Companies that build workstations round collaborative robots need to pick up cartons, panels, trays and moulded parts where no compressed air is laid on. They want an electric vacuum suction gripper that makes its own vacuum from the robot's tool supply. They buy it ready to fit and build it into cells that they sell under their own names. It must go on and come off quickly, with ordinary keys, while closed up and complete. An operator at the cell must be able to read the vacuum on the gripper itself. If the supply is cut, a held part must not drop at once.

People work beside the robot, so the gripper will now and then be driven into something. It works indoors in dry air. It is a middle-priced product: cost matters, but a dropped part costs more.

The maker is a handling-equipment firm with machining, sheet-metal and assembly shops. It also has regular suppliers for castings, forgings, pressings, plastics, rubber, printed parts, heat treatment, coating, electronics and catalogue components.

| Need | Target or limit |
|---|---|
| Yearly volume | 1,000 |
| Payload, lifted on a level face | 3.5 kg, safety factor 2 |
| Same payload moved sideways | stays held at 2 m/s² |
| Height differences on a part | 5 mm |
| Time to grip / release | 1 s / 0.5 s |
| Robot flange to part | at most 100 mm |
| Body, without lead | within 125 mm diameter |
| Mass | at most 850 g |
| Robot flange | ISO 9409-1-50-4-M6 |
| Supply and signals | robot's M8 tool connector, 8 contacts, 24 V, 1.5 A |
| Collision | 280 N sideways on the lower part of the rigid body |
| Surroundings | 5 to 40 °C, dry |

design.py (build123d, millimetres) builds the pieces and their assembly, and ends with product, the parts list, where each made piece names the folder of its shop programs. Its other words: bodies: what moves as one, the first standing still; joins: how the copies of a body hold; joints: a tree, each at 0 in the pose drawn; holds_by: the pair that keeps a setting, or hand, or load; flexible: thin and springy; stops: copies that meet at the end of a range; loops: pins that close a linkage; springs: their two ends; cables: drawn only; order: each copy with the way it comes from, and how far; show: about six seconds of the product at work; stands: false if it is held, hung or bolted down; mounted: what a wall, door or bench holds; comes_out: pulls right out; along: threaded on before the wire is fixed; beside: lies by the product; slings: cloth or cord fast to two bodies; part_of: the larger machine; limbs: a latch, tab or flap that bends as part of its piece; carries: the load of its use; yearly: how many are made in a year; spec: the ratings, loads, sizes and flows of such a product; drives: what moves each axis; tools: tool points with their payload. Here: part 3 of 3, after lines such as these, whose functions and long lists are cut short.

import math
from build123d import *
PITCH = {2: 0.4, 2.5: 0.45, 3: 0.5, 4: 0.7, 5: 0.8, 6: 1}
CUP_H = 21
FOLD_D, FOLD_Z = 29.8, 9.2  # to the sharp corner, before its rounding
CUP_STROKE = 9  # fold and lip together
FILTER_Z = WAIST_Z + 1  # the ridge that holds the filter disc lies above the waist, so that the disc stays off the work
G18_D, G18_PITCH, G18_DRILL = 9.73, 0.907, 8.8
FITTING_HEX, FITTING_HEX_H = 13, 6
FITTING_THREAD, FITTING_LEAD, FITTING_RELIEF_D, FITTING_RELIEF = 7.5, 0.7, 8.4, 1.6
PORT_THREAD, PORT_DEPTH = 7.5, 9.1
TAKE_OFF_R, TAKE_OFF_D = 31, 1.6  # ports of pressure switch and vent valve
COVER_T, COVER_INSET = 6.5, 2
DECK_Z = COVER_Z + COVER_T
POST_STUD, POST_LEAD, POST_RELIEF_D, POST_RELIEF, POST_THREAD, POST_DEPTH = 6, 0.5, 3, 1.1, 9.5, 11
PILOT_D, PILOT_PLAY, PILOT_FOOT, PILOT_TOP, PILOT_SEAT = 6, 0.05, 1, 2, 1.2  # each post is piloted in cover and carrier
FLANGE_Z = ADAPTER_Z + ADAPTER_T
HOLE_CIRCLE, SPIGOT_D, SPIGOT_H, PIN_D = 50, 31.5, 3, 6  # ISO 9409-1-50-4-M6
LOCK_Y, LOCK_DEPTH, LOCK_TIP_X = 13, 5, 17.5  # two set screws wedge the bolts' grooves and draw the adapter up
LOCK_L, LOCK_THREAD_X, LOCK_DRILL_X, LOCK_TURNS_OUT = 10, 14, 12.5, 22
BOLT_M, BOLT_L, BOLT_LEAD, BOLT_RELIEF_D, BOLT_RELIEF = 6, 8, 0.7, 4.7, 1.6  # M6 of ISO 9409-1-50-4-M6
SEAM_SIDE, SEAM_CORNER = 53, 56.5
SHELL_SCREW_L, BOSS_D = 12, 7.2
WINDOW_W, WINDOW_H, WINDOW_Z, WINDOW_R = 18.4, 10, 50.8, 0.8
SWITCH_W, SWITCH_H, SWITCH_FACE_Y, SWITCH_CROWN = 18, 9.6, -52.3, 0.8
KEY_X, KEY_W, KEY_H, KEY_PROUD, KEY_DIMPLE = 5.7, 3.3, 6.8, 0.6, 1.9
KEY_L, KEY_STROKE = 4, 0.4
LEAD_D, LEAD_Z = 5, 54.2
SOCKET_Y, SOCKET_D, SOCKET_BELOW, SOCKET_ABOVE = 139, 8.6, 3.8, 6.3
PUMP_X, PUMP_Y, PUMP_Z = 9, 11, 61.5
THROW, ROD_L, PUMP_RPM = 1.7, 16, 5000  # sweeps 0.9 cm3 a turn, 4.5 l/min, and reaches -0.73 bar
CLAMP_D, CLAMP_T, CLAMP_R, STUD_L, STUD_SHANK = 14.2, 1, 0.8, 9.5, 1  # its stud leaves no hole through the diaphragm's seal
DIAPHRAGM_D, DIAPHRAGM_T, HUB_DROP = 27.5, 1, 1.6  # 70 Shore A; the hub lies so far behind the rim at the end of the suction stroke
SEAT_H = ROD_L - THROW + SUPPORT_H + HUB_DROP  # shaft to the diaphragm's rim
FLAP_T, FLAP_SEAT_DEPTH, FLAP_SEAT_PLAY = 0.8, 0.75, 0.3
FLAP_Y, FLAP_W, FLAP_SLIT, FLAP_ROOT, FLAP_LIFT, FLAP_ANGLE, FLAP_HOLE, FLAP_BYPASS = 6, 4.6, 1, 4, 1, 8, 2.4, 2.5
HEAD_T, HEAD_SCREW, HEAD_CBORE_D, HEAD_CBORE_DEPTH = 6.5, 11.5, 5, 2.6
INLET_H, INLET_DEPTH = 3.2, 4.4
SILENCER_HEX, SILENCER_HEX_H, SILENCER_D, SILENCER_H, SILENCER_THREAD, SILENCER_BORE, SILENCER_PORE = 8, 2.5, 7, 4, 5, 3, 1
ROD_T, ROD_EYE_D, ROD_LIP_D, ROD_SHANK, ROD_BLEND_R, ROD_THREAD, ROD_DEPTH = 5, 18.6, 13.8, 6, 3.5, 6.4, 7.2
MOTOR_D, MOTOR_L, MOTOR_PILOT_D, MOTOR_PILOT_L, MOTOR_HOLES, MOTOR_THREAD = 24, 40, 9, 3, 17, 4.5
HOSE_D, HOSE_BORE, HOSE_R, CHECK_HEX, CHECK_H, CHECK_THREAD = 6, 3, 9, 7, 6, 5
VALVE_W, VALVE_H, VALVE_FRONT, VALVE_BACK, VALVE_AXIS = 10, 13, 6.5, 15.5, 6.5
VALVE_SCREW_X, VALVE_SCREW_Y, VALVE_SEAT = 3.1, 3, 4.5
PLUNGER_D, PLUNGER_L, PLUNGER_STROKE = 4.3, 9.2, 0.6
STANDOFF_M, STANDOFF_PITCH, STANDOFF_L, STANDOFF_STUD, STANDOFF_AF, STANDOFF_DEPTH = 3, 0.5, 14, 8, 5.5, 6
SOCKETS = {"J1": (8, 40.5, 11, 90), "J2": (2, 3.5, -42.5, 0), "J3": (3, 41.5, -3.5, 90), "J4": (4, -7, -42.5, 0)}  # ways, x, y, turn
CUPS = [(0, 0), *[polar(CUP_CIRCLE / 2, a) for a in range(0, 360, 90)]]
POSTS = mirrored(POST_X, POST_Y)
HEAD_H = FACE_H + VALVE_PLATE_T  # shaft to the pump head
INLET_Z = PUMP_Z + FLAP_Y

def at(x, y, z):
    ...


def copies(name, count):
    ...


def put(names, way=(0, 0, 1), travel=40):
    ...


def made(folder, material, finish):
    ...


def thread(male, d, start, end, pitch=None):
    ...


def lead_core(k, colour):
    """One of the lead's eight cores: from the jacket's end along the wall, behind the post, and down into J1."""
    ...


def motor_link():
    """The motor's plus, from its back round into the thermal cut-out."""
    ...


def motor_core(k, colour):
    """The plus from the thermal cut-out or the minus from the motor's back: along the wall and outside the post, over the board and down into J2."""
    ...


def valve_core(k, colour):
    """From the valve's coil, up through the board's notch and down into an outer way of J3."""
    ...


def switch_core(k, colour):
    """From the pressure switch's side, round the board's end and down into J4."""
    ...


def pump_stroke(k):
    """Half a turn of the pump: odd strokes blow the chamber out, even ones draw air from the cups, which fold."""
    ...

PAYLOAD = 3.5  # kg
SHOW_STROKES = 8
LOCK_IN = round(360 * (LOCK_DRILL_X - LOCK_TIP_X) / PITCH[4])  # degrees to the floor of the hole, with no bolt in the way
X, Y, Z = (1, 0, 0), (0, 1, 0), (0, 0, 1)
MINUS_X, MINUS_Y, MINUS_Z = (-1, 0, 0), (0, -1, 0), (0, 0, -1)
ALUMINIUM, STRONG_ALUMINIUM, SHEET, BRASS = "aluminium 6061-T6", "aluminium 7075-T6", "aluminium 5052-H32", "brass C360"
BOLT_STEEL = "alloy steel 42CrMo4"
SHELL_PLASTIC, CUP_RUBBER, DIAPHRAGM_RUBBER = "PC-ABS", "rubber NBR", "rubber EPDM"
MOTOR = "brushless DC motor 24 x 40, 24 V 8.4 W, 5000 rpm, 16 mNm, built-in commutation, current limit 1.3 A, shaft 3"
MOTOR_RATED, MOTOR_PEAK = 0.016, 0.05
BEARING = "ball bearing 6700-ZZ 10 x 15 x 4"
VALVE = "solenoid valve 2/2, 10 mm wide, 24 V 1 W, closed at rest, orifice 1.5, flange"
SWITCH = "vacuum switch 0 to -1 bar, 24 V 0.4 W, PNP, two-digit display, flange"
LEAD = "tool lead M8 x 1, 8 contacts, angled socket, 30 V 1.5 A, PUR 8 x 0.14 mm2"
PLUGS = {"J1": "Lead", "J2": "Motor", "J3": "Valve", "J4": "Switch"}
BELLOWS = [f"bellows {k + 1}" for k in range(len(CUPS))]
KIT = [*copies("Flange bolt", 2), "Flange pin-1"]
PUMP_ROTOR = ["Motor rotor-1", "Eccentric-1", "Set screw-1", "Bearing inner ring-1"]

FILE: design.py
PUMP_ROD = ["Connecting rod-1", "Bearing outer ring-1", "Support disc-1", "Clamp disc-1"]

product = {
    "name": "Electric vacuum gripper with five bellows cups",
    "yearly": 1000,
    "pieces": {
        "Adapter": made("adapter", ALUMINIUM, "aluminium"),
        "Flange bolt": {**made("flange_bolt", BOLT_STEEL, "zinc steel"), "threads": [thread(True, BOLT_M, (0, 0, -BOLT_RELIEF), (0, 0, -BOLT_L))]},
        "Carrier": made("carrier", STRONG_ALUMINIUM, "aluminium"),
        "Post": {**made("post", STRONG_ALUMINIUM, "aluminium"), "threads": [thread(True, 4, (0, 0, -PILOT_FOOT - POST_RELIEF), (0, 0, -POST_STUD))]},
        "Upper shell": made("upper_shell", SHELL_PLASTIC, "#e9e9ea plastic"),  # printed above the display: 3.5 kg on a level face, 1.9 kg on an upright one
        "Lower shell": made("lower_shell", SHELL_PLASTIC, "#e9e9ea plastic"),
        "Tab limiter": made("tab_limiter", BRASS, "brass"),
        "Manifold cover": {**made("manifold_cover", ALUMINIUM, "aluminium"), "threads": [thread(False, 4, (x, y, COVER_T - PILOT_SEAT), (x, y, 0)) for x, y in POSTS]},
        "Cup plate": {**made("cup_plate", ALUMINIUM, "aluminium"), "threads": [thread(False, G18_D, (x, y, 0), (x, y, PORT_THREAD), G18_PITCH) for x, y in CUPS]},
        "Cup fitting": {**made("cup_fitting", ALUMINIUM, "aluminium"), "threads": [thread(True, G18_D, (0, 0, FITTING_HEX_H + FITTING_RELIEF), (0, 0, FITTING_HEX_H + FITTING_THREAD), G18_PITCH)]},
        "Bellows cup": made("bellows_cup", CUP_RUBBER, "black rubber"),
        "Crankcase": made("crankcase", ALUMINIUM, "aluminium"),
        "Motor bracket": made("motor_bracket", SHEET, "aluminium"),
        "Crankcase lid": made("crankcase_lid", SHEET, "aluminium"),
        "Eccentric": made("eccentric", BRASS, "brass"),
        "Connecting rod": {**made("connecting_rod", ALUMINIUM, "aluminium"), "threads": [thread(False, 2.5, (0, -ROD_L, 0), (0, ROD_THREAD - ROD_L, 0))]},
        "Support disc": made("support_disc", ALUMINIUM, "aluminium"),
        "Clamp disc": {**made("clamp_disc", STRONG_ALUMINIUM, "aluminium"), "threads": [thread(True, 2.5, (0, 0, -STUD_SHANK), (0, 0, -STUD_L))]},
        "Diaphragm": made("diaphragm", DIAPHRAGM_RUBBER, "black rubber"),
        "Valve plate": made("valve_plate", ALUMINIUM, "aluminium"),
        "Flap sheet": made("flap_sheet", DIAPHRAGM_RUBBER, "black rubber"),
        "Pump head": made("pump_head", ALUMINIUM, "aluminium"),
        "Inlet nipple": made("inlet_nipple", BRASS, "brass"),
        "Isolator sleeve": made("isolator_sleeve", BRASS, "brass"),
        "Lead saddle": made("lead_saddle", ALUMINIUM, "aluminium"),
        "Saddle cap": made("saddle_cap", ALUMINIUM, "aluminium"),
        "Control board": made("control_board", "FR4", "green"),
        "Motor stator": {"bought": MOTOR, "material": "steel", "finish": "nickel", "grams": 64, "threads": [thread(False, 2.5, (0, s * MOTOR_HOLES / 2, 0), (0, s * MOTOR_HOLES / 2, -MOTOR_THREAD)) for s in (1, -1)]},
        "Motor rotor": {"bought": MOTOR, "material": "steel", "finish": "steel", "grams": 22},
        "Thermal cut-out": {"bought": "bimetal thermal cut-out KSD9700, 15 x 7 x 3.5, opens at 80 C, resets itself, 24 V 5 A, two leads", "material": "PBT", "finish": "white plastic", "grams": 1},
        "Heat pad": {"bought": "thermal gap pad 40 x 15 x 1.25, 3 W/mK, soft silicone, self-adhesive", "material": "silicone", "finish": "grey rubber", "grams": 2},
        "Bearing inner ring": {"bought": BEARING, "material": "steel", "finish": "steel", "grams": 0.8},
        "Bearing outer ring": {"bought": BEARING, "material": "steel", "finish": "steel", "grams": 1.1},
        "Vent valve": {"bought": VALVE, "material": "PBT", "finish": "dark grey plastic", "grams": 8},
        "Vent plunger": {"bought": VALVE, "material": "stainless steel", "finish": "steel", "grams": 1},
        "Pressure switch": {"bought": SWITCH, "material": "PA6", "finish": "black plastic", "grams": 6},
        "Switch display": {"bought": SWITCH, "material": "PC", "finish": "#6c6c6e plastic", "grams": 0.3},
        "Switch key": {"bought": SWITCH, "material": "PA6", "finish": "#1e8fdc plastic", "grams": 0.1},
        "Tool lead": {"bought": LEAD, "material": "TPU", "finish": "black plastic", "grams": 7},
        "Coupling nut": {"bought": LEAD, "material": "brass", "finish": "nickel", "grams": 2},
        "Check valve": {"bought": "non-return valve M5, tail for 3 mm hose, opens at 1 kPa, with sealing ring", "material": "brass", "finish": "nickel", "grams": 2.6, "threads": [thread(True, 5, (0, 0, 0), (0, 0, -CHECK_THREAD))]},
        "Suction hose": {"bought": "silicone hose 3 x 6, 27 long", "material": "silicone", "finish": "translucent white", "grams": 0.65},
        "Silencer": {"bought": "silencer M5, flat, sintered bronze, 8 across flats", "material": "brass", "finish": "brass", "grams": 1.6, "threads": [thread(True, 5, (0, 0, 0), (0, 0, -SILENCER_THREAD))]},
        "Filter disc": {"bought": "filter disc for 30 mm bellows cups, polyamide mesh", "material": "PA6", "finish": "grey plastic", "grams": 0.3},
        "Cup gasket": {"bought": "sealing ring G1/8, 13 x 9.9 x 1.5, polyamide", "material": "PA6", "finish": "black plastic", "grams": 0.1},
        "Manifold O-ring": {"bought": "ORING 66x1.5", "material": "rubber NBR"},
        "Port O-ring": {"bought": "ORING 2x1", "material": "rubber NBR"},
        "Isolator": {"bought": "rubber grommet for a 6 mm hole, 6 x 4, 1.5 mm panel", "material": "rubber", "finish": "black rubber", "grams": 0.23, "flexible": True},
        "Lead grommet": {"bought": "rubber grommet for an 8 mm hole, 8 x 5, 1.5 mm panel", "material": "rubber", "finish": "black rubber", "grams": 0.5, "flexible": True},
        "Standoff": {"bought": "male-female hexagon standoff M3 x 14 + 8, 5.5 across flats, brass", "material": "brass", "finish": "brass", "grams": 3.2, "threads": [thread(True, 3, (0, 0, -1.5 * STANDOFF_PITCH), (0, 0, -STANDOFF_STUD)), thread(False, 3, (0, 0, STANDOFF_L), (0, 0, STANDOFF_L - STANDOFF_DEPTH))]},
        **{f"{name} socket": {"bought": f"JST PH board socket B{SOCKETS[j][0]}B-PH-K, 2 A", "material": "PA6", "finish": "white plastic", "grams": 0.06 * SOCKETS[j][0] + 0.05} for j, name in PLUGS.items()},
        **{f"{name} plug": {"bought": f"JST PH plug PHR-{SOCKETS[j][0]} with crimp contacts, 2 A", "material": "PA6", "finish": "white plastic", "grams": 0.07 * SOCKETS[j][0]} for j, name in PLUGS.items()},
        "Ball plug": {"bought": "BALL 3", "finish": "stainless steel"},
        "Dowel": {"bought": "ISO2338 3x8"},
        "Adapter dowel": {"bought": "ISO2338 3x8"},
        "Head dowel": {"bought": "ISO2338 2.5x6"},
        "Flange pin": {"bought": "ISO2338 6x10"},
        "Lock screw": {"bought": "ISO 4027 M4 x 10 socket set screw, cone point, 45H, zinc plated, with locking patch", "material": "steel", "finish": "zinc steel", "grams": 0.7, "threads": [thread(True, 4, (0, 0, 0), (0, 0, 1.5 - LOCK_L))]},
        "Shell screw": {"bought": "ISO 14581 M3 x 12 countersunk screw, hexalobular socket T10", "material": "stainless steel", "finish": "stainless steel", "grams": 0.7, "threads": [thread(True, 3, (0, 0, -2), (0, 0, -SHELL_SCREW_L))]},
        "Adapter screw": {"bought": "ISO10642 M3x10"},
        "Carrier screw": {"bought": "ISO7380 M4x10"},
        "Plate screw": {"bought": "ISO4762 M4x12"},
        "Tab screw": {"bought": "ISO7380 M3x8"},
        "Board screw": {"bought": "ISO7380 M3x6"},
        "Saddle screw": {"bought": "ISO7380 M3x20"},
        "Mount screw": {"bought": "ISO7380 M2.5x10"},
        "Motor screw": {"bought": "ISO7380 M2.5x5"},
        "Bracket screw": {"bought": "ISO4762 M2x6"},
        "Head screw": {"bought": "ISO4762 M2.5x16"},
        "Lid screw": {"bought": "ISO4762 M2x6"},
        "Switch screw": {"bought": "ISO4762 M2x8"},
        "Valve screw": {"bought": "ISO4762 M2x16"},
        "Set screw": {"bought": "ISO4026 M3x6"},
    },
    "bodies": {
        "frame": ["Adapter-1"],
        "pump rotor": PUMP_ROTOR,
        "pump rod": PUMP_ROD,
        "plunger": ["Vent plunger-1"],
        "key": ["Switch key-1"],
        "nut": ["Coupling nut-1"],
        "lock screw 1": ["Lock screw-1"],
        "lock screw 2": ["Lock screw-2"],
        **{f"lip {k + 1}": [f"Filter disc-{k + 1}"] for k in range(len(CUPS))},
    },
    # No thread locker comes near the shells, which it would crack: standoffs, tab screw and shell screws go in dry.
    # Posts, silencer and the pump's screws take a removable one; only the two threads that ride on the crank are listed
    "joins": [
        *[[name, "Cup plate-1", "press"] for name in copies("Ball plug", 4) + copies("Dowel", 2)],
        *[[name, "Adapter-1", "press"] for name in copies("Adapter dowel", 2)],
        *[[name, "Valve plate-1", "press"] for name in copies("Head dowel", 2)],
        ["Thermal cut-out-1", "Motor stator-1", "glue"],  # heat-conducting adhesive
        ["Heat pad-1", "Manifold cover-1", "glue"],  # its own sticky face
        *[[f"Bellows cup-{k}", f"Cup fitting-{k}", "snap"] for k in range(1, 6)],
        ["Bearing inner ring-1", "Eccentric-1", "glue"],  # three seats with retaining compound, each against a shoulder
        ["Bearing outer ring-1", "Connecting rod-1", "glue"],
        ["Inlet nipple-1", "Pump head-1", "glue"],
        ["Set screw-1", "Eccentric-1", "glue"],  # two threads with thread locker
        ["Clamp disc-1", "Connecting rod-1", "glue"],
        *[["Suction hose-1", name, "press"] for name in ("Inlet nipple-1", "Check valve-1")],  # stretched over a barb at each end
        *[[f"{name} socket-1", "Control board-1", "solder"] for name in PLUGS.values()],
        *[[f"{name} plug-1", f"{name} socket-1", "press"] for name in PLUGS.values()],  # their contacts and the housings' detents hold them
    ],

    "joints": [
        {"name": "pump shaft", "type": "hinge", "on": "frame", "moves": "pump rotor", "at": at(PUMP_X, PUMP_Y, PUMP_Z), "axis": X},
        {"name": "crank pin", "type": "hinge", "on": "pump rotor", "moves": "pump rod", "at": at(PUMP_X, PUMP_Y + THROW, PUMP_Z), "axis": X},
        {"name": "vent", "type": "slide", "on": "frame", "moves": "plunger", "at": at(TAKE_OFF_R, -VALVE_SEAT, DECK_Z + VALVE_AXIS), "axis": MINUS_Y, "range": [0, PLUNGER_STROKE]},
        # A cup folds and also tilts to the work; its own rubber guides it, ends its stroke and returns it
        *[{"name": name, "type": "slide", "on": "frame", "moves": f"lip {k + 1}", "at": at(*CUPS[k], FILTER_Z), "axis": Z, "range": [0, CUP_STROKE], "holds_by": "load"} for k, name in enumerate(BELLOWS)],
        {"name": "key", "type": "slide", "on": "frame", "moves": "key", "at": at(KEY_X, SWITCH_FACE_Y, WINDOW_Z), "axis": Y, "range": [0, KEY_STROKE], "holds_by": "hand"},  # the switch's own spring returns it
        {"name": "coupling nut", "type": "hinge", "on": "frame", "moves": "nut", "at": at(0, SOCKET_Y, LEAD_Z + SOCKET_ABOVE), "axis": Z},
        *[{"name": f"lock {k}", "type": "screw", "on": "frame", "moves": f"lock screw {k}", "at": at(s * (LOCK_TIP_X + LOCK_L), -s * LOCK_Y, FLANGE_Z - LOCK_DEPTH), "axis": [s, 0, 0], "pitch": PITCH[4], "range": [LOCK_IN, 360 * LOCK_TURNS_OUT], "comes_out": True} for k, s in ((1, 1), (2, -1))],
    ],
    "loops": [{"between": ["frame", "pump rod"], "type": "slot", "at": at(PUMP_X, PUMP_Y + HUB_DROP - SEAT_H - DIAPHRAGM_T / 2, PUMP_Z), "axis": X, "along": Y}],
    "stops": [
        *[{"joint": "vent", "at": end, "between": ["Vent plunger-1", "Vent valve-1"]} for end in (0, PLUNGER_STROKE)],
        *[{"joint": "key", "at": end, "between": ["Switch key-1", "Pressure switch-1"]} for end in (0, KEY_STROKE)],
    ],
    "springs": [
        *[{"copy": f"Bellows cup-{k + 1}", "from": ["frame", at(x, y, CUP_H)], "to": [f"lip {k + 1}", at(x, y, FILTER_Z)]} for k, (x, y) in enumerate(CUPS)],
    ],
    "limbs": [
        {"name": name, "of": "Flap sheet-1", "box": [at(-FLAP_ROOT, y - FLAP_W / 2 - 0.05, -FLAP_T), at(FLAP_W / 2 + 0.05, y + FLAP_W / 2 + 0.05, 2 * FLAP_T)],
         "at": at(PUMP_X - FLAP_ROOT, PUMP_Y - HEAD_H + FLAP_SEAT_DEPTH / 2, PUMP_Z + y), "axis": axis, "range": [0, FLAP_ANGLE]}
        for name, y, axis in (("inlet flap", FLAP_Y, Z), ("outlet flap", -FLAP_Y, MINUS_Z))
    ],
    "slings": [["Diaphragm-1", "frame", "pump rod"]],  # a rubber web that flexes between its rim and the two discs
    "drives": [
        {"joint": "pump shaft", "by": ["Motor stator-1", "Motor rotor-1"], "rated": MOTOR_RATED, "peak": MOTOR_PEAK, "speed": 6 * PUMP_RPM},
        {"joint": "vent", "by": ["Vent valve-1", "Vent plunger-1"], "rated": 1, "peak": 2, "speed": 60},  # the coil only opens it; the valve's own spring shuts it
    ],
    "tools": [{"on": "Cup plate-1", "at": [0, 0, 0], "payload_kg": PAYLOAD}],  # the point lies on the middle cup's lip
    # Rails: 24 V from the robot's tool socket, 1.4 A at the peak, through the tool lead and J1, fuse F1 and reverse diode D1; D2 clamps surges at 45 V;
    #   5 V, 20 mA, from regulator U2, which bears 55 V, for controller U1 and RS-485 driver U3.
    # Pump motor, 24 V, 0.45 A, 1.3 A at the start: low-side switch Q1 with flyback diode D3 and shunt R15, two cores from J2, the thermal cut-out in the plus.
    #   U1 lets it rest half the time, and gives the alarm when a part leaks too long for that.
    # Vent valve, 24 V, 42 mA: low-side switch Q2 with flyback diode D4, two cores from J3.
    # Pressure switch, 24 V, 17 mA: its PNP output reaches a divided input of U1, three cores from J4.
    # Tool lead: 1 and 2 RS-485, 3 alarm and 4 part held (high-side switches Q5 and Q6, short-circuit proof at 20 mA), 5 plus, 6 release and 7 grip (divided inputs), 8 ground.
    # There is no brake, encoder, fan or stop button: the robot's stop cuts the 24 V, and check valve and shut vent keep the vacuum.
    "cables": [
        *[lead_core(k, colour) for k, colour in enumerate(("red", "blue", "pink", "grey", "yellow", "green", "brown", "white"))],
        *[motor_core(k, colour) for k, colour in enumerate(("red", "black"))],
        motor_link(),
        *[valve_core(k, colour) for k, colour in enumerate(("red", "black"))],
        *[switch_core(k, colour) for k, colour in ((0, "brown"), (1, "black"), (3, "blue"))],
    ],
    "order": [
        {"put": ["Manifold cover-1"]},
        put(["Manifold O-ring-1"], MINUS_Z),
        {"group": "plate", "steps": [{"put": ["Cup plate-1"]}, *[put([f"Ball plug-{k + 1}"], way, 10) for k, way in enumerate((X, Y, MINUS_X, MINUS_Y))], put(copies("Dowel", 2))]},
        put(["@plate"], MINUS_Z),
        put(copies("Plate screw", 4), MINUS_Z),
        put(copies("Post", 4)),
        put(["Check valve-1"]),
        put(["Lower shell-1"]),
        put(copies("Tab limiter", 4)),
        put([*copies("Standoff", 3), "Tab screw-1"]),
        put(copies("Port O-ring", 2)),
        {"put": ["Pressure switch-1", "Switch display-1", "Switch key-1"], "path": [[0, 8, 0], [0, 0, 40]]},
        put(copies("Switch screw", 2)),
        put(["Vent valve-1", "Vent plunger-1"]),
        put(copies("Valve screw", 2)),
        # The set screw is started in the eccentric and keys it to the shaft's flat; it is tightened through the key hole once the crank is home
        {"group": "crank", "steps": [{"put": ["Connecting rod-1"]}, put(["Bearing outer ring-1", "Bearing inner ring-1"], X, 10), put(["Eccentric-1"], X, 10), put(["Set screw-1"])]},
        {"group": "motor", "steps": [{"put": ["Motor bracket-1"]}, put(["Motor stator-1", "Motor rotor-1"], MINUS_X), put(copies("Motor screw", 2), X), put(["Thermal cut-out-1"], MINUS_X, 10)]},
        {"group": "valves", "steps": [{"put": ["Valve plate-1"]}, put(copies("Head dowel", 2), MINUS_Y, 10), put(["Flap sheet-1"], MINUS_Y)]},
        {"group": "head", "steps": [{"put": ["Pump head-1"]}, put(["Inlet nipple-1"], MINUS_X, 10), put(["Silencer-1"], MINUS_Y, 10)]},
        {"group": "pump", "steps": [
            {"put": ["Crankcase-1"]},
            put(["@motor"], MINUS_X),
            put(copies("Bracket screw", 3), MINUS_X, 50),
            put(["@crank"], X),
            put(["Support disc-1"], MINUS_Y),
            put(["Diaphragm-1"], MINUS_Y),
            put(["Clamp disc-1"], MINUS_Y),
            put(["@valves"], MINUS_Y),
            put(["@head"], MINUS_Y),
            put(copies("Head screw", 4), MINUS_Y),
            put(["Crankcase lid-1"], X),
            put(copies("Lid screw", 3), X),
            put(copies("Isolator", 3), MINUS_Z),
            put(copies("Isolator sleeve", 3)),
            put(["Suction hose-1"], MINUS_X),
        ]},
        put(["Heat pad-1"]),
        put(["@pump"]),
        put(copies("Mount screw", 3)),
        put(["Lead saddle-1"]),
        # The grommet goes on before the cores are crimped into their plug; all plugs come on their leads
        {"group": "lead", "steps": [{"put": ["Tool lead-1", "Coupling nut-1"]}, put(["Lead grommet-1"], MINUS_Y)]},
        put(["@lead"]),
        put(["Saddle cap-1"]),
        put(copies("Saddle screw", 2)),
        {"group": "board", "steps": [{"put": ["Control board-1"]}, put([f"{name} socket-1" for name in PLUGS.values()])]},
        put(["@board"]),
        put(copies("Board screw", 3)),
        put([f"{name} plug-1" for name in PLUGS.values()]),
        {"group": "top", "steps": [{"put": ["Adapter-1"]}, put(["Lock screw-1"], X), put(["Lock screw-2"], MINUS_X), put(copies("Adapter dowel", 2), MINUS_Z), put(["Carrier-1"], MINUS_Z), put(copies("Adapter screw", 4), MINUS_Z)]},
        put(["@top"]),
        put(copies("Carrier screw", 4)),
        put(["Upper shell-1"]),
        put(copies("Shell screw", 4)),
        put(copies("Cup gasket", 5), MINUS_Z),
        put(copies("Cup fitting", 5), MINUS_Z),
        put(copies("Bellows cup", 5), MINUS_Z),
        put(copies("Filter disc", 5), MINUS_Z),
        put(KIT, Y),
    ],
    "show": [
        {"move": {"key": KEY_STROKE}, "light": True, "seconds": 0.4},
        {"move": {"key": 0}, "seconds": 0.3},
        *[pump_stroke(k) for k in range(1, SHOW_STROKES + 1)],
        {"move": {"inlet flap": 0}, "seconds": 0.6},
        {"move": {"vent": PLUNGER_STROKE}, "seconds": 0.3},
        {"move": {name: 0 for name in BELLOWS}, "seconds": 1},
        {"move": {"vent": 0}, "seconds": 0.3},
    ],
    "carries": [{"on": copies("Cup fitting", 5), "newtons": 10 * PAYLOAD}],  # the load hangs on the cups, and they on the fittings
    "stands": False,
    "mounted": ["Adapter-1"],
    "beside": KIT,
    "part_of": "robot arm",
    "spec": {
        "grams": 750,
        "size": [2 * SEAM_SIDE, None, FLANGE_Z + SPIGOT_H],
        "volts": 24,
        "watts": 12,
        "mates": [["Adapter-1", f"PCD {HOLE_CIRCLE}"], ["Flange bolt-1", f"M{BOLT_M}"], ["Cup plate-1", "G1/8"]],
        # Each bar is a vacuum, below the air outside; the 280 N are a collaborative robot's collision
        "loads": [{"joint": "pump shaft", "newton_metres": MOTOR_PEAK}, {"on": "Cup plate-1", "newtons": 280, "way": Y}, {"in": "Cup plate-1", "bar": 0.8}],
        "flows": [
            {"of": "air", "bar": 0.8, "in": at(*CUPS[1], FOLD_Z), "out": at(PUMP_X, PUMP_Y - HEAD_H - INLET_H, INLET_Z), "bore": 1.5},
            {"of": "air", "bar": 0.8, "in": at(PUMP_X, PUMP_Y - HEAD_H - INLET_H, INLET_Z), "out": at(PUMP_X - FLAP_BYPASS, PUMP_Y - HEAD_H - HEAD_T, PUMP_Z - FLAP_Y),
             "open": {"inlet flap": FLAP_ANGLE, "outlet flap": FLAP_ANGLE}, "shut": {"inlet flap": 0, "outlet flap": 0}, "bore": 0.4},
            {"of": "air", "bar": 0.8, "in": at(TAKE_OFF_R, -VALVE_SEAT - 1, DECK_Z + VALVE_H - 1), "out": at(*CUPS[0], FOLD_Z), "open": {"vent": PLUNGER_STROKE}, "shut": {"vent": 0}, "bore": 0.5},
        ],
    },
}
